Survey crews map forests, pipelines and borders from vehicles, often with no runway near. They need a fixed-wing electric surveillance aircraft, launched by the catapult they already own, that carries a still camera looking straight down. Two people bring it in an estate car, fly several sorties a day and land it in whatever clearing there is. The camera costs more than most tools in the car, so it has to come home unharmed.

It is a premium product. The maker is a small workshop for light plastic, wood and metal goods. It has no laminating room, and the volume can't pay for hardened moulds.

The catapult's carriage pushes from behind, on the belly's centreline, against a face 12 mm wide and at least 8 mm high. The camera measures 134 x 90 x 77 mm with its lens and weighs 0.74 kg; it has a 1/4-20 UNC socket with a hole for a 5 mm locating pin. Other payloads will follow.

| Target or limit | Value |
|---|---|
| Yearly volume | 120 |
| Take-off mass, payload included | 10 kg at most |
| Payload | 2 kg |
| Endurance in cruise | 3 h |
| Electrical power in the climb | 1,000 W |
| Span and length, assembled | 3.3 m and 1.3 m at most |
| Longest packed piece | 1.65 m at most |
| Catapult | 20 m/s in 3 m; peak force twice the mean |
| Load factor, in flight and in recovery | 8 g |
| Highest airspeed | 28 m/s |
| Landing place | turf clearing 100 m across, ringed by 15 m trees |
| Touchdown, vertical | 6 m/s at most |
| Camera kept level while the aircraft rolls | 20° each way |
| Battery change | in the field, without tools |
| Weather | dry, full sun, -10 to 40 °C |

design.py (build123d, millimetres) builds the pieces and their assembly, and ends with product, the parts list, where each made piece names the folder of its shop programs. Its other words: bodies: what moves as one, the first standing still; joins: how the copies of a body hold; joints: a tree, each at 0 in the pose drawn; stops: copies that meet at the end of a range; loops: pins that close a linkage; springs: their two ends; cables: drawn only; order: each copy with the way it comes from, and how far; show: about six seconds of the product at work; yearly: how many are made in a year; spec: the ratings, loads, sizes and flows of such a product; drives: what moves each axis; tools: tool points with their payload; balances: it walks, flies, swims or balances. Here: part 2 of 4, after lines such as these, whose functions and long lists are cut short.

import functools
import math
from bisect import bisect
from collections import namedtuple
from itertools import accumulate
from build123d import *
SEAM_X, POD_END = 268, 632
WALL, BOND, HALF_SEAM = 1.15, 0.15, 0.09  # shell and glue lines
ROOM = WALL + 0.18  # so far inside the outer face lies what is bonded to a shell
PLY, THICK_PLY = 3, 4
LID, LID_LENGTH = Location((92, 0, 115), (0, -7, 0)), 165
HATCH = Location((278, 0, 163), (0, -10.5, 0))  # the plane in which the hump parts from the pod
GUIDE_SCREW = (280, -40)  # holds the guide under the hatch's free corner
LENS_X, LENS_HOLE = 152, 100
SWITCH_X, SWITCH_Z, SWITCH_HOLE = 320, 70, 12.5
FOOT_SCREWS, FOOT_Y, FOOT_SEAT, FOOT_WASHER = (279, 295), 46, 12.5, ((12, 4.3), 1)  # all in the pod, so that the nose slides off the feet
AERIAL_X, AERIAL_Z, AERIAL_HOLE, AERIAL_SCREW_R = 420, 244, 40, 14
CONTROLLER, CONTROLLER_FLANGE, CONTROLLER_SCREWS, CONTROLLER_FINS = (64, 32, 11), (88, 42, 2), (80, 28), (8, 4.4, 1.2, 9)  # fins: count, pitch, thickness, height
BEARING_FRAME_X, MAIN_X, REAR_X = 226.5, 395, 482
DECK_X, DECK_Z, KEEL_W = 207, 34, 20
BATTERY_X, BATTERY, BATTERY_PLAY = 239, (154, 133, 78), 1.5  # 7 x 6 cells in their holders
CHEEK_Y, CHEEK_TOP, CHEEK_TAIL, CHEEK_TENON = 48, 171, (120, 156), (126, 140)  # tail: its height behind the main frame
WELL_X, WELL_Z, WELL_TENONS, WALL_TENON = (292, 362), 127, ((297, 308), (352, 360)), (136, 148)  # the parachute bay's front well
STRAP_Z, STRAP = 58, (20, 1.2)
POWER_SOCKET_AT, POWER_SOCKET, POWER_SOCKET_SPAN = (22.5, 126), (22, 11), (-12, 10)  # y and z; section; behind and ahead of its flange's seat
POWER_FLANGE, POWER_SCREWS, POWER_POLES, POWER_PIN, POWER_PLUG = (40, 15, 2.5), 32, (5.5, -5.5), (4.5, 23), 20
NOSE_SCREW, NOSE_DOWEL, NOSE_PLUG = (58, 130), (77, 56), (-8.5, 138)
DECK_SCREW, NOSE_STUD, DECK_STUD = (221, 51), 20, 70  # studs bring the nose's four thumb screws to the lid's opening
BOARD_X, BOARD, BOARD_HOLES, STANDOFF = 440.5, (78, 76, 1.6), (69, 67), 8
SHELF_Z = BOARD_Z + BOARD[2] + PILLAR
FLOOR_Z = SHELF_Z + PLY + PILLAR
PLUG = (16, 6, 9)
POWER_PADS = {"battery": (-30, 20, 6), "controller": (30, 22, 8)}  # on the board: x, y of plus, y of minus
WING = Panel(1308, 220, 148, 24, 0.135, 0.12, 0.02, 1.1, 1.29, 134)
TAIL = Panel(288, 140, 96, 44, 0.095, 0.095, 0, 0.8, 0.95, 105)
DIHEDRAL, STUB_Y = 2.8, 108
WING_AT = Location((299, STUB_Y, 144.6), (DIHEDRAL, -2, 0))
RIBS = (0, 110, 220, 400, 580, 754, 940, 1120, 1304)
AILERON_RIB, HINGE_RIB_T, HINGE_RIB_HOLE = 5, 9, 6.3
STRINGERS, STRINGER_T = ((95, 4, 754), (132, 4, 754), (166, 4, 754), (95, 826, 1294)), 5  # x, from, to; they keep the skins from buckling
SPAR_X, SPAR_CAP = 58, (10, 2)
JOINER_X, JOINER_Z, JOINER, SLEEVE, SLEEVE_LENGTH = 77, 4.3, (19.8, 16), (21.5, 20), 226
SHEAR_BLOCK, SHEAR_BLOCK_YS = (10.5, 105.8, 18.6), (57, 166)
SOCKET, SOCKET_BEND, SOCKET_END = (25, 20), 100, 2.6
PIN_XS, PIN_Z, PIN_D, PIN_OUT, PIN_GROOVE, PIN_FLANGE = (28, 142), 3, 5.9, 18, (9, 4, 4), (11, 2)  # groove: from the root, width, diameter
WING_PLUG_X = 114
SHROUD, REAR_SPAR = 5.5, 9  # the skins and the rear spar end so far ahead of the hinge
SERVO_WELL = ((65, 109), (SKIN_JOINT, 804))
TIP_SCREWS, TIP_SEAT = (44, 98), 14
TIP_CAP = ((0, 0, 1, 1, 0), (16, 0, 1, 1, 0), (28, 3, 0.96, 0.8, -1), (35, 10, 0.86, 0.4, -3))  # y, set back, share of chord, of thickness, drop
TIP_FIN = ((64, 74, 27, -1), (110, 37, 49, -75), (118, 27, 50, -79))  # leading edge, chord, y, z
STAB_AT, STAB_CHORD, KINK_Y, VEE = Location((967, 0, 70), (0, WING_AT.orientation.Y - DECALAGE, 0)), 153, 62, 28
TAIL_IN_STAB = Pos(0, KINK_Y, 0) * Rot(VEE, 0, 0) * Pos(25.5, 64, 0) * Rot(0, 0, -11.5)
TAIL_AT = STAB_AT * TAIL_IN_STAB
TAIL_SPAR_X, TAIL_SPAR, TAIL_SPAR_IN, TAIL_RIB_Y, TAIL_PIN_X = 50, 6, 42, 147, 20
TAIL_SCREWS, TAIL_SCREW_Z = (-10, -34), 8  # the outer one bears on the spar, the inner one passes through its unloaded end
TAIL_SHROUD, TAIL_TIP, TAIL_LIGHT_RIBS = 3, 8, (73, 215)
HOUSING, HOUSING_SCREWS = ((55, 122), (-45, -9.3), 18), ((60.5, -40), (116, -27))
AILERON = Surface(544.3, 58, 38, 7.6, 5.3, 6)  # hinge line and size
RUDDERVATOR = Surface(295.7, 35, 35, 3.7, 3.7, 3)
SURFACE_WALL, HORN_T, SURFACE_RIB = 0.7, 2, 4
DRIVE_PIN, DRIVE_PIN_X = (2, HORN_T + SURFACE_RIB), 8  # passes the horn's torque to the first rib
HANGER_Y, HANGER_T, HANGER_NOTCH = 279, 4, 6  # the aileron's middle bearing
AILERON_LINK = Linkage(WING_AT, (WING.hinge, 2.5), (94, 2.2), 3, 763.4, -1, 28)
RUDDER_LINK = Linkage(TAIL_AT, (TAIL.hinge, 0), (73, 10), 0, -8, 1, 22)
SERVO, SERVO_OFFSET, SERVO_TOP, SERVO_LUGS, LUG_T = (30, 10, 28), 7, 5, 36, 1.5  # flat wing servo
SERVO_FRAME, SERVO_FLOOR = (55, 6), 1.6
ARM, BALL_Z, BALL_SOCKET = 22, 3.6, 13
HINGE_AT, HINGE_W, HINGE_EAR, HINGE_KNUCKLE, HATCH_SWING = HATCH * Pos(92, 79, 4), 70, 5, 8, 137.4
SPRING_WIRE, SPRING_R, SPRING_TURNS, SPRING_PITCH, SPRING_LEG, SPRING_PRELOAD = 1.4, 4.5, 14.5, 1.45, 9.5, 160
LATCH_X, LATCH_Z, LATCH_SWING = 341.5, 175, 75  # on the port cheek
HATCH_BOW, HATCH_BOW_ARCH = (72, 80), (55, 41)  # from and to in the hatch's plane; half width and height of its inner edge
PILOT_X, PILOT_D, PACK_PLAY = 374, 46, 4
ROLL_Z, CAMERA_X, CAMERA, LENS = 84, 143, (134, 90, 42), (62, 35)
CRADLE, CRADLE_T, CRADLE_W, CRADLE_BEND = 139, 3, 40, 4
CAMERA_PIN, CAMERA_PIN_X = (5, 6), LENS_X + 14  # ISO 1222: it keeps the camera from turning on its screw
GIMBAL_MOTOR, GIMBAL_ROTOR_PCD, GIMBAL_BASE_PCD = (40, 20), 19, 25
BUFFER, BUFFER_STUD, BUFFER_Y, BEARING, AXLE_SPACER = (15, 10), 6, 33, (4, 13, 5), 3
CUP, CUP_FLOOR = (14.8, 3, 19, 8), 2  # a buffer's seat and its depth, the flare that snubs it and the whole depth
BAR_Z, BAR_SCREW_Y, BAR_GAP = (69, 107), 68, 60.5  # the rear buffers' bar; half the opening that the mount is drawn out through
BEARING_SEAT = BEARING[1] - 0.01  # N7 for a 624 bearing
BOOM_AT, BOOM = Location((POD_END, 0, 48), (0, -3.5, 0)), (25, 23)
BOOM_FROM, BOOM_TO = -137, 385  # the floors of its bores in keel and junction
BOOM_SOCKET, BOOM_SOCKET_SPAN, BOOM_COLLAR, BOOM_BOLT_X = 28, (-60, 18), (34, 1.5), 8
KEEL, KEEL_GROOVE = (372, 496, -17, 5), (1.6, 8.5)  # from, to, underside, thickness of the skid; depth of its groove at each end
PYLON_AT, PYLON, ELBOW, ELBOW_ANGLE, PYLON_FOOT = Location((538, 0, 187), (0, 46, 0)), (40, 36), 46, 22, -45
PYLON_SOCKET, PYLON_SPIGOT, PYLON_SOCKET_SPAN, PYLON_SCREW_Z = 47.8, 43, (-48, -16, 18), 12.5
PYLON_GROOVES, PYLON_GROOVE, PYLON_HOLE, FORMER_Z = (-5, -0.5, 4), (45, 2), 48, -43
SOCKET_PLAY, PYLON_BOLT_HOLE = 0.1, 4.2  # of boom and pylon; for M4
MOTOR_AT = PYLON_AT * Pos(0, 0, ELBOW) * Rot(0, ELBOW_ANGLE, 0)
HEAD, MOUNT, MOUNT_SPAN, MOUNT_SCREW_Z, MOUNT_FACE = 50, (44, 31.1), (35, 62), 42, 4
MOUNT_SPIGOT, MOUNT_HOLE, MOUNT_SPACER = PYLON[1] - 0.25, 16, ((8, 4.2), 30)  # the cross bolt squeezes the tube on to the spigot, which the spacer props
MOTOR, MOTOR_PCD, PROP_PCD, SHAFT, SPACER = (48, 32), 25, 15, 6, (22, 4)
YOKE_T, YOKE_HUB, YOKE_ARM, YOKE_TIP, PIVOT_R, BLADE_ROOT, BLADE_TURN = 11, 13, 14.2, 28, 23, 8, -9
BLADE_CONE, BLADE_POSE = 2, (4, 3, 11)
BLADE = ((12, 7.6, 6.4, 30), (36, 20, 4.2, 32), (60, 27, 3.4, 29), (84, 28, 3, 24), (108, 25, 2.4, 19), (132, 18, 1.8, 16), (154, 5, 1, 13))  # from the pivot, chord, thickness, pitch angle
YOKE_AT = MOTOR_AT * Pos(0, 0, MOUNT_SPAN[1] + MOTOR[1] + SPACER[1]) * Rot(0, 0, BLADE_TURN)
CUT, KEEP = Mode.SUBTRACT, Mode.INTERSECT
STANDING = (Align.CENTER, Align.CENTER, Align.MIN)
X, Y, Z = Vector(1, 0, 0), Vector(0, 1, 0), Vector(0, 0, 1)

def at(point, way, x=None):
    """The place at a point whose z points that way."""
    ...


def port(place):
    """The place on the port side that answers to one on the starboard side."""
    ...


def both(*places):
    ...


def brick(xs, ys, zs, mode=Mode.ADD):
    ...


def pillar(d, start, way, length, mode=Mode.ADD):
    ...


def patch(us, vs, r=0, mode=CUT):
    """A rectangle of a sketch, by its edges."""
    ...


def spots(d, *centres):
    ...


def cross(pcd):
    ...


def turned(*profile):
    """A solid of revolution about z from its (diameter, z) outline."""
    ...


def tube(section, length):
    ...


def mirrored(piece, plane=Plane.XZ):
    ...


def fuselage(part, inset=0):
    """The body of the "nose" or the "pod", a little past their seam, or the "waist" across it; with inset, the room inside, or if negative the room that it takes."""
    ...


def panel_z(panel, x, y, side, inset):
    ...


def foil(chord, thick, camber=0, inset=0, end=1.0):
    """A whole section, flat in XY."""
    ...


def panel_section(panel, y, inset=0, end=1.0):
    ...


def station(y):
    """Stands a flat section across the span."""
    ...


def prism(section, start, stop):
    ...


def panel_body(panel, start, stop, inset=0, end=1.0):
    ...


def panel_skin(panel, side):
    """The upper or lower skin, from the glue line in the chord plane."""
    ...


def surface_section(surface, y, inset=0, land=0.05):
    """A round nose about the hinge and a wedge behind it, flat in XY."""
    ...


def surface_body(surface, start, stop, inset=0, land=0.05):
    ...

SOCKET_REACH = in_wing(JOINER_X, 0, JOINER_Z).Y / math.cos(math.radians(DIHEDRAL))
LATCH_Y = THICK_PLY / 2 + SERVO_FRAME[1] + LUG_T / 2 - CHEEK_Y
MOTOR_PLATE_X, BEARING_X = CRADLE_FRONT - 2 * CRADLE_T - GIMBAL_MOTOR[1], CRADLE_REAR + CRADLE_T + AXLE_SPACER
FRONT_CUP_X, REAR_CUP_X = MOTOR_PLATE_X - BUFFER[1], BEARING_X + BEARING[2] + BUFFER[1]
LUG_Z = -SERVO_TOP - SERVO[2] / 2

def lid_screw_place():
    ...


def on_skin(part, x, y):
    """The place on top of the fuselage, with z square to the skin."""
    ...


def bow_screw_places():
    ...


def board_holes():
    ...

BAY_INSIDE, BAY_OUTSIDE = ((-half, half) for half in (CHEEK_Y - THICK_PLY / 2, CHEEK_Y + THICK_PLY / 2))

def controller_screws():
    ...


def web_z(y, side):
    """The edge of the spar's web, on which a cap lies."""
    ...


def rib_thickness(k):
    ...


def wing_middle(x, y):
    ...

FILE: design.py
def wing_rib(k):
    """Ribs drop into the spar's web, half slotted into each other."""
    y, t = RIBS[k], rib_thickness(k)
    nose = WING.sweep * y / WING.span
    with BuildPart() as rib:
        with BuildSketch(Plane.XZ):
            add(Face(panel_section(WING, y + min(t, THICK_PLY), WING.inset, 0.93)))
            for side in (1, -1):
                patch((SPAR_X - SPAR_CAP[0] / 2 - 0.1, SPAR_X + SPAR_CAP[0] / 2 + 0.1), (web_z(y + t, side) - side * 0.05, side * 30))
            patch((SPAR_X - PLY / 2 - 0.05, SPAR_X + PLY / 2 + 0.05), (-30, JOINER_Z))
            if y < SLEEVE_LENGTH:
                spots(SLEEVE[0] + 0.15, (JOINER_X, JOINER_Z))
            if k == 0:
                spots(PIN_D + 0.15, *[(x, PIN_Z) for x in PIN_XS])
                with Locations((WING_PLUG_X, PIN_Z)):
                    Rectangle(PLUG[0] + 0.2, PLUG[1] + 0.2, mode=CUT)
            elif k == len(RIBS) - 1:
                spots(4.3, *[(x, AILERON_LINK.hinge[1]) for x in TIP_SCREWS])
            else:
                centre = WING_PLUG_X if k <= AILERON_RIB else JOINER_X
                with Locations((centre, wing_middle(centre, y))):
                    SlotOverall(16, 8, mode=CUT)
                spots(8, (nose + 26, wing_middle(nose + 26, y)))
            for x, start, stop in STRINGERS:
                if start < y < stop:
                    patch((x - STRINGER_T / 2 - 0.05, x + STRINGER_T / 2 + 0.05), (-30, wing_middle(x, y)))
            if k == AILERON_RIB:
                spots(HINGE_RIB_HOLE, AILERON_LINK.hinge)
            if k > AILERON_RIB:
                patch((WING.hinge - REAR_SPAR - PLY * (t == PLY), 300), (-30, 30))
        extrude(amount=t / 2, both=True)
    return rib.part


def make_root_rib():
    return wing_rib(0)


def make_rib_a():
    return wing_rib(1)


def make_rib_b():
    return wing_rib(2)


def make_rib_c():
    return wing_rib(3)


def make_rib_d():
    return wing_rib(4)


def make_hinge_rib():
    return wing_rib(5)


def make_rib_e():
    return wing_rib(6)


def make_rib_f():
    return wing_rib(7)


def make_tip_rib():
    return wing_rib(8)


def make_spar_web():
    with BuildPart() as web:
        with BuildSketch(Plane.XZ):
            Polygon(*[(y, web_z(y, side)) for y, side in ((0, -1), (WING.span, -1), (WING.span, 1), (0, 1))], align=None)
            for k, y in enumerate(RIBS):
                patch((y - 0.05, y + rib_thickness(k) + 0.05), (JOINER_Z - 0.1, 30))
        extrude(amount=PLY / 2, both=True)
    return web.part


def stringer(x, start, stop):
    """Rigid foam from skin to skin, half slotted into the ribs. The skins are bonded with an elastic glue, which lets them grow in the sun."""
    edge = lambda y, side: side * min(side * panel_z(WING, x + way * STRINGER_T / 2, y, side, WING.inset - 0.1) for way in (1, -1))
    with BuildPart() as strip:
        with BuildSketch(Plane.XZ):
            Polygon(*[(y, edge(y, side)) for y, side in ((start, -1), (stop, -1), (stop, 1), (start, 1))], align=None)
            for y in RIBS:
                if start < y < stop:
                    patch((y - 0.05, y + PLY + 0.05), (wing_middle(x, y) - 0.1, 30))
        extrude(amount=STRINGER_T / 2, both=True)
    return strip.part


def make_front_stringer():
    return stringer(*STRINGERS[0])


def make_middle_stringer():
    return stringer(*STRINGERS[1])


def make_rear_stringer():
    return stringer(*STRINGERS[2])


def make_outer_stringer():
    return stringer(*STRINGERS[3])


def make_shear_block():
    """Fills the gap between the spar's web and the joiner's sleeve, and passes the wing's bending from one to the other."""
    with BuildPart() as block:
        with Locations((SPAR_X + PLY / 2 + 0.05 - JOINER_X, 0, 0)):
            Box(*SHEAR_BLOCK, align=(Align.MIN, Align.CENTER, Align.CENTER))
        pillar(SLEEVE[0] + 0.2, (0, -60, 0), Y, 120, CUT)
    return block.part


def rear_spar(panel, x, start, stop):
    """Closes the skins ahead of a moving surface."""
    with BuildPart() as spar:
        with BuildSketch(Plane.XZ):
            Polygon(*[(y, panel_z(panel, x, y, side, panel.inset)) for y, side in ((start, -1), (stop, -1), (stop, 1), (start, 1))], align=None)
        extrude(amount=PLY / 2, both=True)
    return spar.part


def make_rear_spar():
    return rear_spar(WING, WING.hinge - REAR_SPAR, RIBS[AILERON_RIB] + HINGE_RIB_T, RIBS[-1])


def make_wing_pin():
    """Sets the wing's incidence."""
    middle, width, neck = PIN_GROOVE
    near, far, back = middle - width / 2, middle + width / 2, -THICK_PLY
    return turned((0, back - PIN_FLANGE[1]), (PIN_FLANGE[0], back - PIN_FLANGE[1]), (PIN_FLANGE[0], back), (PIN_D, back), (PIN_D, near), (neck, near), (neck, far), (PIN_D, far), (PIN_D, PIN_OUT - 1), (PIN_D - 2, PIN_OUT), (0, PIN_OUT))


SOCKET_STRAIGHT = SOCKET_REACH - SOCKET_END - SOCKET_BEND * math.tan(math.radians(DIHEDRAL))
SOCKET_WAY = Vector(0, math.cos(math.radians(DIHEDRAL)), math.sin(math.radians(DIHEDRAL)))


def make_wing_socket():
    """One tube, bent to the dihedral, takes both joiners."""
    end, knee = SOCKET_WAY * (SOCKET_REACH - SOCKET_END), SOCKET_WAY * (SOCKET_REACH - SOCKET_END - SOCKET_STRAIGHT)
    other = lambda p: Vector(0, -p.Y, p.Z)
    with BuildPart() as socket:
        with BuildLine():
            Line(end, knee)
            TangentArc(knee, other(knee), tangent=-SOCKET_WAY)
            Line(other(knee), other(end))
        with BuildSketch(Plane(end, z_dir=SOCKET_WAY)):
            Circle(SOCKET[0] / 2)
            Circle(SOCKET[1] / 2, mode=CUT)
        sweep()
    return socket.part


@functools.cache
def stub_body(grow=0, stop=0, end=1.0):
    return prism(panel_section(WING, 0, -grow, end), stop, -76)


@functools.cache
def make_right_wing_stub():
    """The wing's root on the pod: a hollow airfoil with bosses for the socket and the pins."""
    with BuildPart() as room:
        add(stub_body(-1.4, -3, 0.92))
        brick((JOINER_X - 15, JOINER_X + 15), (-24, 0), (-20, 30), CUT)
        for x in PIN_XS:
            brick((x - 6, x + 6), (-PIN_OUT - 3, 0), (-20, 30), CUT)
    with BuildPart() as stub:
        add(stub_body())
        with Locations(*[(x, -PIN_GROOVE[0], PIN_Z + 1) for x in PIN_XS]):
            Cylinder(2, 20, rotation=(0, 0, 45), align=STANDING, mode=CUT)  # for the inserts
        add(room.part, mode=CUT)
        pillar(SOCKET[0] + 0.3, (JOINER_X, -SOCKET_END + 0.2, JOINER_Z), -Y, 60, CUT)
        pillar(SOCKET[1] + 0.6, (JOINER_X, 0, JOINER_Z), -Y, 5, CUT)
        for x in PIN_XS:
            pillar(PIN_D + 0.3, (x, 0, PIN_Z), -Y, PIN_OUT + 1, CUT)
        with Locations((WING_PLUG_X, 0, PIN_Z)):
            Box(PLUG[0] + 0.3, 8, PLUG[1] + 0.3, mode=CUT)
        add(WING_AT.inverse() * fuselage("pod", -0.18), mode=CUT)
    return stub.part


def make_left_wing_stub():
    return mirrored(make_right_wing_stub())


@functools.cache
def make_right_wing_tip():
    """A hollow cap with a fin that hangs down and outward; it holds the aileron's outer bearing."""
    z = AILERON_LINK.hinge[1]
    sections = [Pos(WING.sweep - 0.4 + back, 0, drop) * station(y) * foil((WING.tip_chord + 0.8) * long, WING.tip_thick * 1.05 * thick, WING.camber) for y, back, long, thick, drop in TIP_CAP]
    with BuildPart() as room:
        add(Pos(WING.sweep, 0, 0) * prism(foil(WING.tip_chord, WING.tip_thick, WING.camber, 1.2, 0.66), -1, 19))
        with BuildSketch(Plane.YZ):  # a gable, which prints without support
            Polygon((-2, z - 20), (18, z), (-2, z + 20), align=None)
        extrude(amount=WING.chord, mode=KEEP)
        for x in TIP_SCREWS:
            brick((x - 4.5, x + 4.5), (0, 20), (-20, 20), CUT)
    with BuildPart() as tip:
        add(Solid.make_loft(sections))
        add(Solid.make_loft([Pos(x, y, low) * foil(chord, 0.07) for x, chord, y, low in TIP_FIN], ruled=True))
        add(room.part, mode=CUT)
        pillar(AILERON.rod + 0.25, (WING.hinge, 0, z), Y, 9, CUT)
        for x in TIP_SCREWS:
            pillar(3.4, (x, 0, z), Y, TIP_SEAT, CUT)
            pillar(6.2, (x, TIP_SEAT, z), Y, 30, CUT)
            brick((x - 2.8, x + 2.8), (26.5, 40), (z, 20), CUT)
    return tip.part


def make_left_wing_tip():
    return mirrored(make_right_wing_tip())


@functools.cache
def make_right_servo_cover():
    (x0, x1), (y0, y1) = SERVO_WELL
    with BuildPart() as cover:  # taped under the wing
        with BuildSketch():
            patch((x0 - 5, x1 + 5), (y0 - 6, y1 + 5), 5, Mode.ADD)
            patch((AILERON_LINK.servo[0] - 10, AILERON_LINK.servo[0] + 9), (AILERON_LINK.y - 6, AILERON_LINK.y + HORN_T + 0.8), 1)
        extrude(amount=-20)
        add(panel_body(WING, 740, 830, -1.1), mode=KEEP)
        add(panel_body(WING, 730, 840, -0.1), mode=CUT)
    return cover.part


def make_left_servo_cover():
    return mirrored(make_right_servo_cover())


def make_servo_frame():
    """The servo's lugs lie on z = 0."""
    with BuildPart() as frame:
        with BuildSketch():
            patch((-SERVO[2] / 2 - 9, SERVO[2] / 2), (-SERVO_FRAME[0] / 2, SERVO_FRAME[0] / 2), mode=Mode.ADD)
            spots(1.7, (0, SERVO_LUGS / 2), (0, -SERVO_LUGS / 2))
        extrude(amount=SERVO_FRAME[1])
        with BuildSketch():
            patch((-SERVO[2] / 2 - 5, SERVO[2]), (-SERVO[0] / 2 - 0.3, SERVO[0] / 2 + 0.3), 1, Mode.ADD)
        extrude(amount=SERVO_FRAME[1] - SERVO_FLOOR, mode=CUT)
    return frame.part


# ======== Ailerons and ruddervators: two skins over ribs on a carbon rod, which is also the hinge pin


def surface_skin(surface):
    with BuildPart() as skin:
        add(surface_body(surface, HORN_T + 0.2, surface.length - 0.2))
        split(bisect_by=Plane.XY.offset(HALF_SEAM))
        add(surface_body(surface, 0, surface.length + 2, SURFACE_WALL), mode=CUT)
    return skin.part


def surface_rib(surface, y):
    with BuildPart() as rib:
        with BuildSketch(Plane.XZ):
            add(Face(surface_section(surface, y + SURFACE_RIB, SURFACE_WALL + 0.17, 0.5)))
            spots(surface.rod + 0.15, (0, 0))
            spots(DRIVE_PIN[0] + 0.15, (DRIVE_PIN_X, 0))
        extrude(amount=SURFACE_RIB / 2, both=True)
    return rib.part


def horn(surface):
    with BuildPart() as plate:
        with BuildSketch(Plane.XZ):
            add(Face(surface_section(surface, 0)))
            Polygon((1, 0), (-3, -ARM), (3, -ARM), (14, 0), align=None)
            with Locations((0, -ARM)):
                Circle(3)
            spots(surface.rod + 0.1, (0, 0))
            spots(DRIVE_PIN[0] + 0.1, (DRIVE_PIN_X, 0))
            spots(2, (0, -ARM))
        extrude(amount=HORN_T / 2, both=True)
    return plate.part


def rib_stations(surface):
    return HORN_T, (surface.length - SURFACE_RIB) / 2, surface.length - SURFACE_RIB


@functools.cache
def make_aileron_skin_a():
    """Upper on the right wing, lower on the left."""
    with BuildPart() as skin:
        add(surface_skin(AILERON))
        with BuildSketch(Plane.XY.offset(-1)):
            with Locations((-8, HANGER_Y)):
                SlotOverall(22, HANGER_NOTCH)
        extrude(amount=20, mode=CUT)
    return skin.part


def make_aileron_skin_b():
    return mirrored(make_aileron_skin_a(), Plane.XY)


def make_aileron_root_rib():
    return surface_rib(AILERON, rib_stations(AILERON)[0])


def make_aileron_mid_rib():
    return surface_rib(AILERON, rib_stations(AILERON)[1])


def make_aileron_tip_rib():
    return surface_rib(AILERON, rib_stations(AILERON)[2])


def make_aileron_hanger():
    """Rides on the aileron's tube, and is bonded to the rear spar."""
    with BuildPart() as hanger:
        with BuildSketch(Plane.XZ):
            Circle(4.8)
            patch((-REAR_SPAR, 0), (-3, 3), mode=Mode.ADD)
        extrude(amount=HANGER_T / 2, both=True)
        brick((0.05 - REAR_SPAR, 1.6 - REAR_SPAR), (-10, 10), (-4.5, 4.5))
        split(bisect_by=Plane.YZ.offset(0.05 - REAR_SPAR))
        pillar(AILERON.rod + 0.25, (0, -HANGER_T, 0), Y, 2 * HANGER_T, CUT)
    return hanger.part


def make_aileron_horn():
    return horn(AILERON)


def make_ruddervator_skin():
    return surface_skin(RUDDERVATOR)


def make_ruddervator_rib():
    return surface_rib(RUDDERVATOR, 0)


def make_ruddervator_horn():
    return horn(RUDDERVATOR)


# ======== Tail


@functools.cache
def make_tail_skin_a():
    """Upper on the right panel, lower on the left."""
    with BuildPart() as skin:
        add(panel_skin(TAIL, 1))
        split(bisect_by=Plane.YZ.offset(TAIL.hinge - TAIL_SHROUD), keep=Keep.BOTTOM)
    return skin.part


def make_tail_skin_b():
    return mirrored(make_tail_skin_a(), Plane.XY)


TAIL_REAR_X = TAIL.hinge - 5  # rear face of the tail's rear spar


def tail_rib(y, *pins):
    with BuildPart() as rib:
        with BuildSketch(Plane.XZ):
            add(Face(panel_section(TAIL, y + PLY, TAIL.inset, 0.85)))
            patch((TAIL_REAR_X - PLY, 200), (-20, 20))
            if y <= TAIL_RIB_Y:
                spots(TAIL_SPAR + 0.1, (TAIL_SPAR_X, 0))
            for x in pins:
                spots(3.1, (x, 0))
        extrude(amount=PLY / 2, both=True)
    return rib.part


def make_tail_root_rib():
    return tail_rib(0, TAIL_PIN_X)


def make_tail_mid_rib():
    return tail_rib(TAIL_RIB_Y)


def make_tail_inner_rib():
    return tail_rib(TAIL_LIGHT_RIBS[0])


def make_tail_outer_rib():
    return tail_rib(TAIL_LIGHT_RIBS[1])


def make_tail_rear_spar():
    return rear_spar(TAIL, TAIL_REAR_X, 0, TAIL.span - 0.1)


def make_tail_tip():
    """Plugs the panel's end, and holds the ruddervator's outer bearing."""
    with BuildPart() as tip:
        add(prism(panel_section(TAIL, TAIL.span, TAIL.inset, 0.5), -6, 0))
        add(Solid.make_loft([Pos(TAIL.sweep + back, 0, 0) * station(y) * foil(TAIL.tip_chord - back, TAIL.tip_thick * thick) for y, back, thick in ((0, 0, 1), (TAIL_TIP * 0.7, 2.5, 0.85), (TAIL_TIP, 8, 0.45))]))
        pillar(RUDDERVATOR.rod + 0.25, (TAIL.hinge, 0, 0), Y, 5, CUT)
    return tip.part


BOOM_IN_STAB = STAB_AT.inverse() * BOOM_AT


def stab_body(inset=0, end=1.0):
    """The flat middle of the tail and the stubs of both panels."""
    kink = Pos(0, KINK_Y, 0) * Rot(VEE / 2, 0, 0) * station(0) * foil(STAB_CHORD, TAIL.thick, 0, inset, end)
    seam = TAIL_IN_STAB * station(-2 * inset) * panel_section(TAIL, 0, inset, end)
    return Solid.make_loft([seam.mirror(Plane.XZ), kink.mirror(Plane.XZ), kink, seam], ruled=True)


def make_tail_junction():
    """One hollow piece: the boom's sleeve with its keel, the flat middle, and a servo housing and a spar socket on each side."""
    (x0, x1), (y0, y1), top = HOUSING
    (servo_x, servo_z), face = RUDDER_LINK.servo, RUDDER_LINK.y + HORN_T
    lugs = [(servo_x + SERVO_OFFSET + way * SERVO_LUGS / 2, face + LUG_Z) for way in (1, -1)]
    along = BOOM_IN_STAB * Rot(0, 90, 0)
    with BuildPart() as solid:  # what stays solid inside, in the panel's coordinates
        brick((TAIL_SPAR_X - 5, TAIL_SPAR_X + 5), (-TAIL_SPAR_IN - 2, 2), (-9, 9))
        brick((TAIL_PIN_X - 4, TAIL_PIN_X + 4), (-14, 2), (-9, 9))
        brick((TAIL_SPAR_X + 5, 150), (-12, 2), (-9, 9))
        brick((TAIL.hinge - 4, TAIL.hinge + 4), (-20, -12), (-9, 4))
        for x, y in (*lugs, *HOUSING_SCREWS):
            pillar(5, (x, y, -9), Z, 18)
    with BuildPart() as housing:
        with BuildSketch():
            patch((x0, x1), (y0, y1), 5, Mode.ADD)
        extrude(amount=top)
        for y in TAIL_SCREWS:
            pillar(8, (TAIL_SPAR_X, y, 0), Z, TAIL_SCREW_Z)
    with BuildPart() as pocket:
        with BuildSketch(Plane.XY.offset(1.2)):
            patch((x0 + 1.2, x1 - 1.2), (y0 + 1.2, y1 - 1.2), 3.8, Mode.ADD)
            spots(6.5, *HOUSING_SCREWS)
        extrude(amount=top)
        for x, y in lugs:
            pillar(5.4, (x, y, 0), Z, servo_z - LUG_T / 2, CUT)
        brick((TAIL.hinge - 4, TAIL.hinge + 4), (-20, 0), (0, 4), CUT)
    with BuildPart() as cuts:
        brick((TAIL.hinge - RUDDERVATOR.nose - 1, 160), (RUDDER_LINK.y - 0.3, 20), (-12, 12))
        brick((servo_x - 10, servo_x + 10), (RUDDER_LINK.y - 0.7, face + 0.7), (-12, 12))
        brick((servo_x - 4.2, servo_x + 4.2), (y1 - 3, y1 + 1), (servo_z - 4.2, top))
        pillar(RUDDERVATOR.rod + 0.25, (TAIL.hinge, 0, 0), -Y, 17)
        pillar(TAIL_SPAR + 0.2, (TAIL_SPAR_X, 1, 0), -Y, TAIL_SPAR_IN + 1.5)
        pillar(3.15, (TAIL_PIN_X, 1, 0), -Y, 13)
        for y in TAIL_SCREWS:
            pillar(4, (TAIL_SPAR_X, y, 0), Z, 10)
        for (x, y), z in [*((p, top) for p in HOUSING_SCREWS), *((p, servo_z - LUG_T / 2) for p in lugs)]:
            pillar(1.7, (x, y, z + 0.5), -Z, 6.3)
    sides = lambda piece: [TAIL_IN_STAB * piece.part, (TAIL_IN_STAB * piece.part).mirror(Plane.XZ)]
    with BuildPart() as room:
        add(stab_body(1.3, 0.82))
        add(sides(solid), mode=CUT)
        with Locations(along):
            pillar(BOOM[0] + 3, (0, 0, 290), Z, BOOM_TO - 288, CUT)
        add(along * turned((0, BOOM_TO - 1), (BOOM[1] - 1, BOOM_TO - 1), (BOOM[1] - 1, BOOM_TO + 3), (25, BOOM_TO + 8), (14, KEEL[1] - 12), (0, KEEL[1] - 12)))
    with BuildPart() as junction:
        add(stab_body())
        add(along * turned((0, 298), (BOOM[0] + 2.6, 298), (29, 335), (29, BOOM_TO + 10), (16, KEEL[1] - 6), (9, KEEL[1]), (0, KEEL[1])))
        with Locations(BOOM_IN_STAB):
            brick((KEEL[0] - 2, KEEL[1] - 4), (-KEEL[3] / 2 - 2.1, KEEL[3] / 2 + 2.1), (KEEL[2], -4))
        add(sides(housing))
        add(room.part, mode=CUT)
        add(sides(pocket), mode=CUT)
        add(sides(cuts), mode=CUT)
        with Locations(BOOM_IN_STAB):
            pillar(BOOM[0] + 0.15, (BOOM_TO, 0, 0), -X, 100, CUT)
        with BuildSketch(Plane(BOOM_IN_STAB * Plane.XZ.location)):
            Polygon((KEEL[0], -30), (KEEL[1], -30), *[(x, KEEL[2] + depth) for x, depth in zip(KEEL[1::-1], KEEL_GROOVE[::-1])], align=None)
        extrude(amount=KEEL[3] / 2 + 0.1, both=True, mode=CUT)
    return junction.part


@functools.cache
def make_right_housing_lid():
    with BuildPart() as lid:
        with BuildSketch():
            patch(*HOUSING[:2], 5, Mode.ADD)
        extrude(amount=2)
        chamfer(lid.edges().group_by(Axis.Z)[-1], 0.8)
        with BuildSketch(Plane.XY.offset(2)):
            with Locations((sum(HOUSING[0]) / 2 - 4, sum(HOUSING[1]) / 2)), GridLocations(0, 8, 1, 3):
                SlotOverall(36, 3)
        extrude(amount=-0.8, mode=CUT)
        for x, y in HOUSING_SCREWS:
            pillar(2.4, (x, y, 0), Z, 2, CUT)
    return lid.part


def make_left_housing_lid():
    return mirrored(make_right_housing_lid())


def make_tail_skid():
    start, stop, low, t = KEEL
    with BuildPart() as skid:
        with BuildSketch(Plane.XZ) as outline:
            Polygon((start + 0.2, low + KEEL_GROOVE[0] - 0.1), (start + 0.2, low - 1), (stop + 7, -49), (stop + 9, low + 1.5), (stop, low + KEEL_GROOVE[1] - 0.1), align=None)
            fillet(outline.vertices().sort_by(Axis.Y)[0], 11)
        extrude(amount=t / 2, both=True)
    return skid.part

def make_boom_socket():
    (start, stop), (collar, step) = BOOM_SOCKET_SPAN, BOOM_COLLAR
    bore = BOOM[0] + SOCKET_PLAY
    with BuildPart() as socket:
        add(turned((bore, start), (BOOM_SOCKET, start), (BOOM_SOCKET, step), (collar, step), (collar, stop - 2), (collar - 4, stop), (bore + 1, stop), (bore, stop - 0.5)))
        pillar(3.2, (0, -collar, BOOM_BOLT_X), Y, 2 * collar, CUT)
    return socket.part


# ======== Pylon and propeller


def make_pylon_socket():
    low, step, top = PYLON_SOCKET_SPAN
    bore = PYLON[0] + SOCKET_PLAY
    with BuildPart() as socket:
        add(turned((PYLON[1], low), (PYLON_SPIGOT, low), (PYLON_SPIGOT, step), (PYLON_SOCKET, step), (PYLON_SOCKET, top - 1), (PYLON_SOCKET - 2, top), (bore + 1, top), (bore, top - 0.5), (bore, PYLON_FOOT), (PYLON[1], PYLON_FOOT)))
        for z in PYLON_GROOVES:
            add(Pos(0, 0, z) * tube((PYLON_SOCKET + 2, PYLON_GROOVE[0]), PYLON_GROOVE[1]), mode=CUT)
        pillar(PYLON_BOLT_HOLE, (0, -PYLON_SOCKET, PYLON_SCREW_Z), Y, 2 * PYLON_SOCKET, CUT)
    return socket.part


def make_pylon_tube():
    with BuildPart() as pylon:
        add(Pos(0, 0, PYLON_FOOT) * tube(PYLON, 110))
        split(bisect_by=Plane(Pos(0, 0, ELBOW) * Rot(0, ELBOW_ANGLE / 2, 0)), keep=Keep.BOTTOM)
        pillar(PYLON_BOLT_HOLE, (0, -PYLON[0], PYLON_SCREW_Z), Y, 2 * PYLON[0], CUT)
    return pylon.part


SCOOP_HOLE = (28, 10)  # along the head, diameter


def make_pylon_head():
    with BuildPart() as head:
        add(Pos(0, 0, -10) * tube(PYLON, HEAD + 10))
        split(bisect_by=Plane(Rot(0, -ELBOW_ANGLE / 2, 0)))
        pillar(PYLON_BOLT_HOLE, (0, -PYLON[0], MOUNT_SCREW_Z), Y, 2 * PYLON[0], CUT)
        pillar(SCOOP_HOLE[1], (0, 0, SCOOP_HOLE[0]), -X, PYLON[0], CUT)
    return head.part


def make_pylon_brace():
    """A ring under the elbow, and a strut from it down to the socket."""
    r, low, ring = PYLON[0] / 2, PYLON_SOCKET_SPAN[2], ELBOW - 11
    with BuildPart() as brace:
        add(turned((2 * r, ring), (2 * r + 6, ring), (2 * r + 8, ring + 2.5), (2 * r + 6, ring + 5), (2 * r, ring + 5)))
        with BuildSketch(Plane.XZ):
            Polygon((r - 5, low), (r + 6, low), (r + 3, ring + 1), (r - 5, ring + 1), align=None)
        extrude(amount=11, both=True)
        pillar(2 * r + 0.3, (0, 0, 0), Z, 60, CUT)
    return brace.part


def make_pylon_scoop():
    """A bulge on top of the head, open aft, from which the motor's sensor lead comes."""
    with BuildPart() as scoop:
        for less, mode in ((0, Mode.ADD), (1.2, CUT)):
            for z, high, wide in ((7 + 5 * less, 5, 8), (20, 12, 13), (32, 15, 14), (42 + less, 15, 13)):
                with BuildSketch(Plane.XY.offset(z)):
                    with Locations((-14, 0)):
                        Ellipse(high - less, wide - less)
            loft(mode=mode)
        pillar(PYLON[0] + 0.2, (0, 0, 0), Z, 60, CUT)
    return scoop.part


SADDLE = (16, 2)


def make_saddle_washer():
    with BuildPart() as washer:
        add(turned((PYLON_BOLT_HOLE + 0.3, -5), (SADDLE[0], -5), (SADDLE[0], -0.8), (SADDLE[0] - 1.6, 0), (PYLON_BOLT_HOLE + 0.3, 0)))
        pillar(PYLON[0] + 0.04, (-20, 0, -SADDLE[1] - PYLON[0] / 2), X, 40, CUT)
    return washer.part


def make_motor_mount():
    (outside, bore), (low, top), spigot = MOUNT, MOUNT_SPAN, MOUNT_SPIGOT
    with BuildPart() as mount:
        add(turned((bore, low), (spigot - 1, low), (spigot, low + 0.5), (spigot, HEAD), (outside, HEAD), (outside, top), (MOUNT_HOLE, top), (MOUNT_HOLE, top - MOUNT_FACE), (bore, top - MOUNT_FACE)))
        pillar(PYLON_BOLT_HOLE, (0, -outside, MOUNT_SCREW_Z), Y, 2 * outside, CUT)
        for x, y in cross(MOTOR_PCD):  # the motor's face: four M3 on 25
            pillar(3.4, (x, y, top), -Z, MOUNT_FACE, CUT)
    return mount.part


def make_prop_spacer():
    with BuildPart() as spacer:
        add(tube((SPACER[0], SHAFT + 0.03), SPACER[1]))
        for x, y in cross(PROP_PCD):
            pillar(3.4, (x, y, 0), Z, SPACER[1], CUT)
    return spacer.part


FORK_HALF, FORK_FLOOR = BLADE_ROOT / 2 + 0.1, PIVOT_R - BLADE_ROOT / 2 - 0.05
YOKE_RELIEFS = [tuple((Rot(0, 0, 120 * k) * Pos(FORK_FLOOR, side * (FORK_HALF - 1.55), 0)).position)[:2] for k in range(3) for side in (1, -1)]


def yoke_outline():
    """Three forks. A blade's square heel meets the fork's floor when it is open, its back when it is folded."""
    with BuildSketch() as outline:
        Circle(YOKE_HUB)
        with PolarLocations(YOKE_TIP / 2, 3):
            Rectangle(YOKE_TIP, YOKE_ARM)
        fillet(outline.vertices().filter_by(lambda v: abs(v.center().length - YOKE_HUB) < 0.01), 3)
        fillet(outline.vertices().filter_by(lambda v: v.center().length > YOKE_TIP), 2)
        with PolarLocations(0, 3):
            patch((FORK_FLOOR, YOKE_TIP + 1), (-FORK_HALF, FORK_HALF))
        spots(3.1, *YOKE_RELIEFS)  # for the cutter
    return outline.sketch


def make_yoke():
    with BuildPart() as yoke:
        extrude(yoke_outline(), YOKE_T)
        pillar(SHAFT + 0.03, (0, 0, 0), Z, YOKE_T, CUT)
        for x, y in cross(PROP_PCD):
            pillar(3.4, (x, y, 0), Z, YOKE_T, CUT)
        with PolarLocations(PIVOT_R, 3):
            pillar(3.1, (0, -YOKE_ARM, YOKE_T / 2), Y, 2 * YOKE_ARM, CUT)
    return yoke.part


# ======== Camera mount


def make_cradle():
    """A strip bent to a U about the camera; the roll axis is x."""
    side, end, t = CAMERA[1] / 2, CRADLE / 2, CRADLE_T
    with BuildPart() as cradle:
        with BuildSketch() as band:
            patch((-end - t, end + t), (-40, side + t), CRADLE_BEND + t, Mode.ADD)
            patch((-end, end), (-60, side), CRADLE_BEND)
        extrude(amount=CRADLE_W / 2, both=True)
        with BuildSketch(Plane.YZ):
            with Locations((40, 0)):
                SlotCenterToCenter(80, CRADLE_W)
        extrude(amount=CRADLE, both=True, mode=KEEP)
        for y, z in cross(GIMBAL_ROTOR_PCD):
            pillar(3.4, (0, y, z), -X, CRADLE, CUT)
        pillar(8, (0, 0, 0), -X, CRADLE, CUT)
        pillar(4.2, (0, 0, 0), X, CRADLE, CUT)
        pillar(6.6, (LENS_X - CAMERA_X, 0, 0), Y, CAMERA[1], CUT)  # for the camera's 1/4-20 UNC screw
        pillar(CAMERA_PIN[0] + 0.1, (CAMERA_PIN_X - CAMERA_X, 0, 0), Y, CAMERA[1], CUT)
    return cradle.part


def buffer_plate(hub, t, *holes):
    with BuildPart() as plate:
        with BuildSketch(Plane.YZ):
            SlotCenterToCenter(2 * BUFFER_Y, BUFFER[0] + 1)
            Circle(hub / 2)
            spots(4, (BUFFER_Y, 0), (-BUFFER_Y, 0))  # M4
            for d, centres in holes:
                spots(d, *centres)
        extrude(amount=t)
    return plate.part


def make_motor_plate():
    return buffer_plate(36, CRADLE_T, (3.4, cross(GIMBAL_BASE_PCD)), (10, [(0, 0)]))


def make_bearing_plate():
    return buffer_plate(23, BEARING[2], (BEARING_SEAT, [(0, 0)]))


def cups(x, way):
    """Seats for a pair of buffers, from their floor at x."""
    seat, deep, mouth, whole = CUP
    return [at((x, side * BUFFER_Y, ROLL_Z), X * way) * turned((0, 0), (seat, 0), (seat, deep), (mouth, whole), (0, whole)) for side in (1, -1)]


def make_motor_frame():
    """The front buffers plug into it."""
    with BuildPart() as frame:
        brick((FRONT_CUP_X - CUP_FLOOR, FRONT_CUP_X + CUP[3]), (-70, 70), (ROLL_Z - 15, ROLL_Z + 15))
        add(fuselage("nose", ROOM), mode=KEEP)
        add(cups(FRONT_CUP_X, 1), mode=CUT)
        brick((FRONT_CUP_X + 3, MOTOR_PLATE_X), (-19, 19), (0, 200), CUT)
    return frame.part


def make_buffer_bar():
    """Screwed behind the bearing frame, it takes the rear buffers and the gimbal's driver."""
    back = REAR_CUP_X + CUP_FLOOR
    with BuildPart() as bar:
        brick((REAR_CUP_X - CUP[3], back), (0.5 - BAR_GAP, BAR_GAP - 0.5), BAR_Z)
        brick((BEARING_FRAME_X + THICK_PLY, back), (-BAR_SCREW_Y - 6, BAR_SCREW_Y + 6), BAR_Z)
        brick((back - 2, back), (-20, 20), (44, BAR_Z[0]))
        add(cups(REAR_CUP_X, -1), mode=CUT)
        pillar(16, (REAR_CUP_X, 0, ROLL_Z), -X, CUP[3], CUT)  # clears the axle
        pillar(10, (back, 0, ROLL_Z), -X, CUP_FLOOR, CUT)
        for side in (1, -1):
            pillar(3.4, (back, side * BAR_SCREW_Y, ROLL_Z), -X, 10, CUT)
    return bar.part


def make_power_board():
    with BuildPart() as board:
        with BuildSketch():
            Rectangle(*BOARD[:2])
            spots(3.2, *[(x - BOARD_X, y) for x, y in board_holes()])
            spots(4.4, *[(x, y) for x, *ys in POWER_PADS.values() for y in ys])
        extrude(amount=BOARD[2])
    return board.part


# ======== Bought units


def make_servo_case():
    """The arm's outer face is z = 0, the shaft is z."""
    with BuildPart() as case:
        with Locations((SERVO_OFFSET, 0, LUG_Z)):
            Box(*SERVO)
        fillet(case.edges().filter_by(Axis.Z), 1)
        with BuildSketch(Plane.XZ):
            with Locations((SERVO_OFFSET, LUG_Z)):
                SlotCenterToCenter(SERVO_LUGS, 6)
                spots(2.3, (SERVO_LUGS / 2, 0), (-SERVO_LUGS / 2, 0))
        extrude(amount=LUG_T / 2, both=True)
        pillar(5.1, (0, 0, -SERVO_TOP), -Z, 5, CUT)
    return case.part


def make_servo_arm():
    with BuildPart() as arm:
        add(turned((0, -SERVO_TOP - 4.9), (5, -SERVO_TOP - 4.9), (5, 0.1 - SERVO_TOP), (7, 0.1 - SERVO_TOP), (7, 0), (0, 0)))
        with BuildSketch():
            with Locations((ARM / 2, 0)):
                SlotCenterToCenter(ARM, 6)
            spots(2, (ARM, 0))
        extrude(amount=-HORN_T)
    return arm.part


def make_ball_stud():
    with BuildPart() as stud:
        pillar(2, (0, 0, -HORN_T), Z, HORN_T + BALL_Z)
        with BuildSketch():
            RegularPolygon(2, 6, major_radius=False)
        extrude(amount=1.2)
        with Locations((0, 0, BALL_Z)):
            Sphere(2)
    return stud.part


def make_ball_socket():
    with BuildPart() as socket:
        pillar(6.4, (0, 0, BALL_Z - 1.6), Z, 3.2)
        pillar(4, (2.2, 0, BALL_Z), X, BALL_SOCKET - 2.2)
        with Locations((0, 0, BALL_Z)):
            Sphere(2.04, mode=CUT)
        pillar(2, (4.5, 0, BALL_Z), X, 9, CUT)
    return socket.part


def make_motor_stator():
    with BuildPart() as stator:
        add(turned((8.1, 0), (MOTOR[0] - 6, 0), (MOTOR[0] - 2, 4), (MOTOR[0] - 2, 5), (40, 5), (40, MOTOR[1] - 6.5), (8.1, MOTOR[1] - 6.5)))
        for x, y in cross(MOTOR_PCD):
            pillar(3, (x, y, 0), Z, 5, CUT)
    return stator.part


def make_motor_bell():
    d, h = MOTOR
    top = h + SPACER[1] + YOKE_T + 6
    with BuildPart() as bell:
        add(turned((0, 0.2), (8, 0.2), (8, h - 6.3), (40.6, h - 6.3), (40.6, 5.4), (d, 5.4), (d, h - 6), (d - 12, h - 1), (SPACER[0], h - 1), (SPACER[0], h), (SHAFT, h), (SHAFT, top - 1), (SHAFT - 2, top), (0, top)))
        for x, y in cross(PROP_PCD):
            pillar(3, (x, y, h), -Z, 6, CUT)
        with PolarLocations(16, 8, 22.5):
            pillar(6, (0, 0, h - 7), Z, 8, CUT)  # cooling
    return bell.part


def make_blade():
    """Along x from its pivot, which is y; it folds toward z, and leads with its edge at -y."""
    r = BLADE_ROOT / 2
    with BuildPart() as blade:
        with BuildSketch(Plane.XZ):
            Circle(r)
            patch((0, BLADE[0][0] + 1), (-r, r), mode=Mode.ADD)
            Rectangle(r, r, rotation=BLADE_CONE, align=Align.MAX)  # the heel
            spots(3.1, (0, 0))
        extrude(amount=r, both=True)
        add(Solid.make_loft([Location(Plane.YZ.offset(x)) * Rot(0, 0, pitch) * Wire(Edge.make_ellipse(chord / 2, thick / 2)) for x, chord, thick, pitch in BLADE]))
    return blade.part


def make_gimbal_stator():
    with BuildPart() as stator:
        add(turned((8.1, 0), (GIMBAL_MOTOR[0], 0), (GIMBAL_MOTOR[0], 5.7), (33, 5.7), (33, 15), (8.1, 15)))
        for x, y in cross(GIMBAL_BASE_PCD):
            pillar(3, (x, y, 0), Z, 4, CUT)
    return stator.part


def make_gimbal_rotor():
    d, h = GIMBAL_MOTOR
    with BuildPart() as rotor:
        add(turned((5, 0.5), (8, 0.5), (8, 15.2), (33.6, 15.2), (33.6, 6), (d, 6), (d, h), (5, h)))
        for x, y in cross(GIMBAL_ROTOR_PCD):
            pillar(3, (x, y, h), -Z, 4, CUT)
    return rotor.part


def make_camera():
    with BuildPart() as camera:
        Box(*CAMERA)
        fillet(camera.edges(), 4)
        pillar(LENS[0], (LENS_X - CAMERA_X, 0, -CAMERA[2] / 2), -Z, LENS[1])
        pillar(LENS[0] - 16, (LENS_X - CAMERA_X, 0, -CAMERA[2] / 2 - LENS[1]), Z, 3, CUT)
        pillar(6.35, (LENS_X - CAMERA_X, CAMERA[1] / 2, 0), -Y, 6.5, CUT)  # 1/4-20 UNC
        pillar(CAMERA_PIN[0] + 0.2, (CAMERA_PIN_X - CAMERA_X, CAMERA[1] / 2, 0), -Y, 4.5, CUT)
    return camera.part


def make_satellite_aerial():
    with BuildPart() as aerial:
        Cone(31, 26.5, 38, align=STANDING)
        fillet(aerial.edges().sort_by(Axis.Z)[-1], 5)
        with PolarLocations(AERIAL_SCREW_R, 3):
            pillar(3, (0, 0, 0), Z, 6, CUT)
    return aerial.part


def make_whip_aerial():
    with BuildPart() as whip:
        pillar(6.35, (-6, 0, 0), X, 6)  # SMA, 1/4-36 UNS
        pillar(9.5, (0, 0, 0), X, 31)
        add(Pos(31, 0, 0) * turned((0, -5), (10.5, -5), (10.5, 70), (6.5, 130), (6, 156), (4, 158), (0, 158)))
    return whip.part


def make_parachute():
    """The bag fills the hump and both wells. On top of it the pilot chute's spring presses on the hatch."""
    front, rear, half = WELL_X[0] + PLY + 1, REAR_X - 1, BAY_INSIDE[1] - 1
    with BuildPart() as pilot:
        pillar(PILOT_D, (PILOT_X, 0, 200), Z, 50)
        add(fuselage("pod", WALL), mode=KEEP)
    with BuildPart() as groove:  # under the hatch's bow
        with BuildSketch(Plane.YZ.offset(HATCH_BOW[0] - 1)):
            patch((-80, 80), (-1, 70), mode=Mode.ADD)
            Ellipse(*(v - 1 for v in HATCH_BOW_ARCH), mode=CUT)
        extrude(amount=HATCH_BOW[1] - HATCH_BOW[0] + 2)
    with BuildPart() as pack:
        for z, plan in ((WELL_Z + PLY, ((front, half), (460, half), (rear, 39))), (CHEEK_TOP + 2, ((front, 46), (315, 60), (420, 58), (460, half), (rear, 39)))):
            with BuildSketch(Plane.XY.offset(z)):
                Polygon(*[(x, -y) for x, y in plan], *plan[::-1], align=None)
            extrude(amount=120)
        add(fuselage("pod", WALL + PACK_PLAY), mode=KEEP)
        brick((WELL_X[1], MAIN_X + THICK_PLY + 1), (-70, 70), (0, CHEEK_TOP - 9), CUT)  # the wing socket
        brick((MAIN_X - 1, MAIN_X + THICK_PLY + 1), (-70, 70), (0, CHEEK_TOP - 2), CUT)
        brick((MAIN_X, REAR_X), (-70, 70), (0, FLOOR_Z + PLY), CUT)
        brick((LATCH_X - 36, WELL_X[1] + 2), (-70, LATCH_Y + 7), (0, LATCH_Z + 4), CUT)  # the latch
        brick((LATCH_X - 22, LATCH_X + 20), (-70, LATCH_Y - 10), (0, 250), CUT)
        for x, y in board_holes():
            pillar(8, (x, y, FLOOR_Z), Z, PLY + 2, CUT)
        add(HATCH * groove.part, mode=CUT)
        add(pilot.part)
    return pack.part


def make_power_socket():
    """Its flange lies on z = 0; the plug comes from +z."""
    behind, ahead = POWER_SOCKET_SPAN
    with BuildPart() as socket:
        add(Pos(0, 0, behind) * make_cased(*POWER_SOCKET, ahead - behind))
        add(make_cased(*POWER_FLANGE))
        add(Pos(0, 0, 2) * make_cased(POWER_SOCKET[0] - 2.4, POWER_SOCKET[1] - 2.4, ahead), mode=CUT)
        for x in POWER_POLES:
            pillar(POWER_PIN[0], (x, 0, behind), Z, ahead - behind, CUT)
        for side in (1, -1):
            pillar(3.2, (side * POWER_SCREWS / 2, 0, 0), Z, POWER_FLANGE[2], CUT)
    return socket.part


def make_battery_plug():
    ahead = POWER_SOCKET_SPAN[1]
    with BuildPart() as plug:
        add(Pos(0, 0, ahead) * make_cased(*POWER_SOCKET, POWER_PLUG))
        add(Pos(0, 0, 2.2) * make_cased(POWER_SOCKET[0] - 2.6, POWER_SOCKET[1] - 2.6, ahead))
        for x in POWER_POLES:
            pillar(POWER_PIN[0], (x, 0, 0), Z, ahead, CUT)
    return plug.part


def make_motor_controller():
    """Its flange lies on z = 0; the fins stand outside the pod, along the airflow."""
    count, pitch, thickness, height = CONTROLLER_FINS
    with BuildPart() as controller:
        add(Pos(0, 0, -CONTROLLER[2]) * make_cased(*CONTROLLER))
        add(make_cased(*CONTROLLER_FLANGE, 4))
        with Locations((0, 0, CONTROLLER_FLANGE[2])), GridLocations(0, pitch, 1, count):
            Box(CONTROLLER[0], thickness, height, align=STANDING)
        for x, y in controller_screws():
            pillar(3.4, (x, y, 0), Z, CONTROLLER_FLANGE[2], CUT)
    return controller.part


def make_pillar(d, across, length, stud):
    with BuildPart() as post:
        add(make_hexagon(d, across, length))
        pillar(d, (0, 0, -stud), Z, length + stud - 11)
    return post.part


def make_strap():
    """Goes round the battery and the main frame."""
    half, rear, t = BATTERY[1] / 2, MAIN_X + THICK_PLY, STRAP[1]
    with BuildPart() as strap:
        with BuildSketch():
            patch((BATTERY_X - t, rear + t), (-half - t, half + t), t, Mode.ADD)
            patch((BATTERY_X, rear), (-half, half))
        extrude(amount=STRAP[0])
    return strap.part


def make_grommet():
    """For a hole of 10 in a wall of 2; z = 0 is the wall's outer face."""
    return turned((6, -3.5), (13, -3.5), (13, -2), (SCOOP_HOLE[1], -2), (SCOOP_HOLE[1], 0), (13, 0), (13, 1.5), (6, 1.5))


def make_pitot():
    with BuildPart() as probe:
        add(turned((0, -14), (12, -14), (12, 0), (16, 0), (16, 2), (6, 4), (5, 26), (0, 26)))
        pillar(4, (2.5, 0, 23), -X, 60)
        pillar(1.5, (-57.5, 0, 23), X, 20, CUT)
    return probe.part


def make_safety_button():
    return turned((0, -16), (12, -16), (12, 0), (17, 0), (17, 1), (15, 2), (10.4, 2), (10.4, 1.2), (10, 1.2), (10, 2.4), (0, 2.8))


def make_cased(length, width, height, edge=2):
    with BuildPart() as case:
        Box(length, width, height, align=STANDING)
        if edge:
            fillet(case.edges().filter_by(Axis.Z), edge)
    return case.part


def make_screw(d, length, head, height, key, cap=False):
    """A socket screw: button head, or cap head."""
    crown = [(head, height - 0.3), (head - 0.6, height)] if cap else [(head, height * 0.15), (head * 0.9, height * 0.4), (head * 0.68, height * 0.78), (key * 1.2, height)]
    with BuildPart() as screw:
        add(turned((0, -length), (d * 0.77, -length), (d, d * 0.12 - length), (d, 0), (head, 0), *crown, (0, height)))
        with BuildSketch(Plane.XY.offset(height)):
            RegularPolygon(key / 2, 6, major_radius=False)
        extrude(amount=-height * 0.6, mode=CUT)
    return screw.part


def make_countersunk_screw(d, length, head, key):
    with BuildPart() as screw:
        add(turned((0, -length), (d * 0.8, -length), (d, d * 0.1 - length), (d, (d - head) / 2), (head, 0), (0, 0)))
        with BuildSketch():
            RegularPolygon(key / 2, 6, major_radius=False)
        extrude(amount=-d * 0.45, mode=CUT)
    return screw.part


def make_tapping_screw(d, length, head, height):
    with BuildPart() as screw:
        add(turned((0, -length), (d * 0.2, -length), (d, d * 0.8 - length), (d, 0), (head, 0), (head, height * 0.58), (head * 0.66, height), (0, height)))
        with Locations((0, 0, height)), PolarLocations(0, 2, angular_range=180):
            Box(head * 0.55, 0.5, height, mode=CUT)
    return screw.part


def make_rod(d, length):
    return turned((0, -length), (d * 0.77, -length), (d, d * 0.12 - length), (d, 0), (0, 0))


def make_set_screw(d, length):
    with BuildPart() as screw:
        add(make_rod(d, length))
        with BuildSketch():
            RegularPolygon(d / 4, 6, major_radius=False)
        extrude(amount=-2, mode=CUT)
    return screw.part


def make_thumb_screw(d, length, head, height, disc):
    return turned((0, -length), (d - 0.8, -length), (d, 0.4 - length), (d, 0), (2 * d, 0), (2 * d, height - disc), (head, height - disc), (head, height), (0, height))


def make_low_thumb_screw(d, length, head, height):
    return turned((0, -length), (d - 0.8, -length), (d, 0.4 - length), (d, 0), (head, 0), (head, height - 0.4), (head - 0.8, height), (0, height))


def make_hexagon(d, across, height, collar=0):
    """A nut, with its nylon collar, or a standoff."""
    with BuildPart() as nut:
        with BuildSketch():
            RegularPolygon(across / 2, 6, major_radius=False)
        extrude(amount=height)
        if collar:
            pillar(across * 0.9, (0, 0, height), Z, collar)
        pillar(d, (0, 0, 0), Z, height + collar, CUT)
    return nut.part


def make_insert(d, length):
    return turned((d, -length), (d + 1, -length), (d + 1, 0), (d, 0))


def make_blind_nut(d, barrel, flange):
    return turned((d, -THICK_PLY + 0.2), (barrel, -THICK_PLY + 0.2), (barrel, 0), (flange, 0), (flange, 0.8), (d, 0.8))


def make_buffer():
    """Its stud points to -z; the other end is bare rubber."""
    d, h = BUFFER
    return turned((0, -BUFFER_STUD), (4, -BUFFER_STUD), (4, 0), (d, 0), (d, h - 0.6), (d - 1.2, h), (0, h))


def make_dowel(d, length):
    return turned((0, 0), (d - 0.6, 0), (d, 0.3), (d, length - 0.3), (d - 0.6, length), (0, length))


def make_cross_drilled(section, length, d, way, *heights):
    """A bought carbon tube or rod, cut to length, with its cross holes."""
    with BuildPart() as length_of_tube:
        add(tube(section, length))
        for z in heights:
            pillar(d, Z * z - way * section[0], way, 2 * section[0], CUT)
    return length_of_tube.part


# ======== Places. Of a pair the starboard one comes first

Places = namedtuple("Places", "servo arm near far rod surface")


def linkage(link):
    """Servo arm and horn are equally long and parallel, so the surface turns as far as the servo."""
    face, way, tilt = link.y + HORN_T * (link.side > 0), Y * link.side, math.radians(link.tilt)
    shaft, hinge = (Vector(x, face, z) for x, z in (link.servo, link.hinge))
    crank, run = Vector(-math.sin(tilt), 0, -math.cos(tilt)) * ARM, (hinge - shaft).normalized()
    rod_end = (shaft + hinge) / 2 + crank + way * BALL_Z + run * link.rod / 2
    places = at(shaft, way, X * link.side), at(shaft, way, crank), at(shaft + crank, way, run), at(hinge + crank, way, -run), at(rod_end, run, way), Pos(hinge.X, link.y, hinge.Z) * Rot(0, link.tilt, 0)
    return Places(*(link.panel * place for place in places))


def side_y(x, z):
    return max(p.Y for p, _ in fuselage("pod").find_intersection_points(Axis((x, 0, z), Y)))


def spar_cap_place(side):
    root, tip = (Vector(SPAR_X, y, web_z(y, side) + side * (SPAR_CAP[1] / 2 + 0.03)) for y in (0.1, WING.span))
    return WING_AT * at(root, tip - root, X)


def lug_screws(servo, side):
    return [servo * at((SERVO_OFFSET + way * SERVO_LUGS / 2, side * LUG_T / 2, LUG_Z), Y * side, X) for way in (1, -1)]


def under_lugs(servo, side):
    return servo * at((SERVO_OFFSET, -side * LUG_T / 2, LUG_Z), -Y * side, Z)


def on_wings(*places):
    return both(*(WING_AT * place for place in places))


def on_tails(*places):
    return both(*(TAIL_AT * place for place in places))


def on_roll_axis(x, way, spots=((0, 0),)):
    return [at((x, y, ROLL_Z + z), X * way, Y) for y, z in spots]


WING_PLACES, TAIL_PLACES = linkage(AILERON_LINK), linkage(RUDDER_LINK)
LINKS = [Places(*map(side, places)) for places in (WING_PLACES, TAIL_PLACES) for side in (Location, port)]
LATCH_AT = at((LATCH_X, LATCH_Y, LATCH_Z), Z, -X)
SERVOS = [*(link.servo for link in LINKS), LATCH_AT]
ARMS = [*(link.arm for link in LINKS), at(LATCH_AT.position, Z, -Y)]
BALLS = [place for link in LINKS for place in (link.near, link.far)]
SERVO_FRAMES = [*both(under_lugs(WING_PLACES.servo, 1)), under_lugs(LATCH_AT, -1)]
SERVO_SCREWS = [*both(*lug_screws(WING_PLACES.servo, 1)), *both(*lug_screws(TAIL_PLACES.servo, -1)), *lug_screws(LATCH_AT, -1)]
AILERON_AT, RUDDER_AT = WING_PLACES.surface, TAIL_PLACES.surface
RUDDER_UNDER = RUDDER_AT * Pos(0, RUDDERVATOR.length + HORN_T, 0) * Rot(180, 0, 0)
TIP_AT, TAIL_TIP_AT, HOUSING_TOP = WING_AT * Pos(0, WING.span, 0), TAIL_AT * Pos(0, TAIL.span, 0), TAIL_AT * Pos(0, 0, HOUSING[2])
JOINER_IN, JOINER_LENGTH, SPAR_CAP_LENGTH = 103, 326, WING.span - 0.5
AILERON_ROD, AILERON_ROD_LENGTH, RUDDER_ROD_LENGTH, RUDDER_ROD_IN = (AILERON.rod, 4), 562, 308, 8
TAIL_SPAR_LENGTH = TAIL_SPAR_IN + TAIL_RIB_Y + PLY
ALONG_BOOM, MOTOR_FACE = BOOM_AT * Rot(0, 90, 0), MOTOR_AT * Pos(0, 0, MOUNT_SPAN[1])
BELL_AT = MOTOR_FACE * Rot(0, 0, BLADE_TURN)
BLADES = [YOKE_AT * Rot(0, 0, 120 * k) * Pos(PIVOT_R, 0, YOKE_T / 2) for k in range(3)]
SADDLES = [MOTOR_AT * at((0, side * (PYLON[0] / 2 + SADDLE[1]), MOUNT_SCREW_Z), Y * side, Z) for side in (1, -1)]
PYLON_SCREWS = [PYLON_AT * at((0, side * PYLON_SOCKET / 2, PYLON_SCREW_Z), Y * side, Z) for side in (1, -1)]
PEDESTAL_AT, SPRING_LENGTH = Pos(AERIAL_X, 0, AERIAL_Z), SPRING_TURNS * SPRING_PITCH
SPRING_PLACES = [HINGE_AT * at((side * (HINGE_W / 2 - HINGE_EAR + HINGE_KNUCKLE / 2) / 2 - SPRING_LENGTH / 2, 0, 0), X, -Y) for side in (1, -1)]
BUFFER_SPOTS, BAR_SPOTS = (((y, 0), (-y, 0)) for y in (BUFFER_Y, BAR_SCREW_Y))
LID_SCREW_AT, SWITCH_AT = LID * lid_screw_place(), at((SWITCH_X, side_y(SWITCH_X, SWITCH_Z) + 0.25, SWITCH_Z), Y, X)
FOOT_BOLTS = [(x, side * FOOT_Y) for x in FOOT_SCREWS for side in (1, -1)]
BOW_SCREWS, GUIDE_AT = bow_screw_places(), on_skin("pod", *GUIDE_SCREW)
NOSE_STUDS, DECK_STUDS = both(at((SEAM_X - THICK_PLY, *NOSE_SCREW), -X)), both(Pos(*DECK_SCREW, DECK_Z + PLY))
POWER_AT, BOOM_END = at((SEAM_X, *POWER_SOCKET_AT), -X, Y), ALONG_BOOM * Pos(0, 0, BOOM_FROM)
PLUGS = [*on_wings(*(at((WING_PLUG_X, 0, PIN_Z), Y * way, X) for way in (1, -1))), *(at((SEAM_X, *NOSE_PLUG), X * way, Y) for way in (-1, 1)), *(BOOM_END * at((0, 0, 0), Z * way, Y) for way in (1, -1))]
BATTERY_PAD = at((MAIN_X, 0, DECK_Z + PLY + BATTERY[2] / 2), -X, Y), (106, 70, 3)  # the strap squeezes it to 2

# Bought electronics: place, and length, width and height of the case
AUTOPILOT_PAD = at((435, 0, SHELF_Z + PLY), Z, Y), (56, 46, 3)
AUTOPILOT = AUTOPILOT_PAD[0] * Pos(0, 0, AUTOPILOT_PAD[1][2]), (82, 50, 16)
CHUTE_BOX = at((471, 0, SHELF_Z + PLY), Z, Y), (50, 20, 14)
RADIO = at((427, 0, SHELF_Z), -Z, Y), (62, 34, 14)
RECEIVER = at((458, 0, SHELF_Z), -Z, Y), (60, 26, 12)
GIMBAL_DRIVER = at((REAR_CUP_X, 0, 53.5), -X, Y), (44, 30, 8)
TRACKER = at((SEAM_X - THICK_PLY, -35, 128), -X, Y), (36, 16, 9)
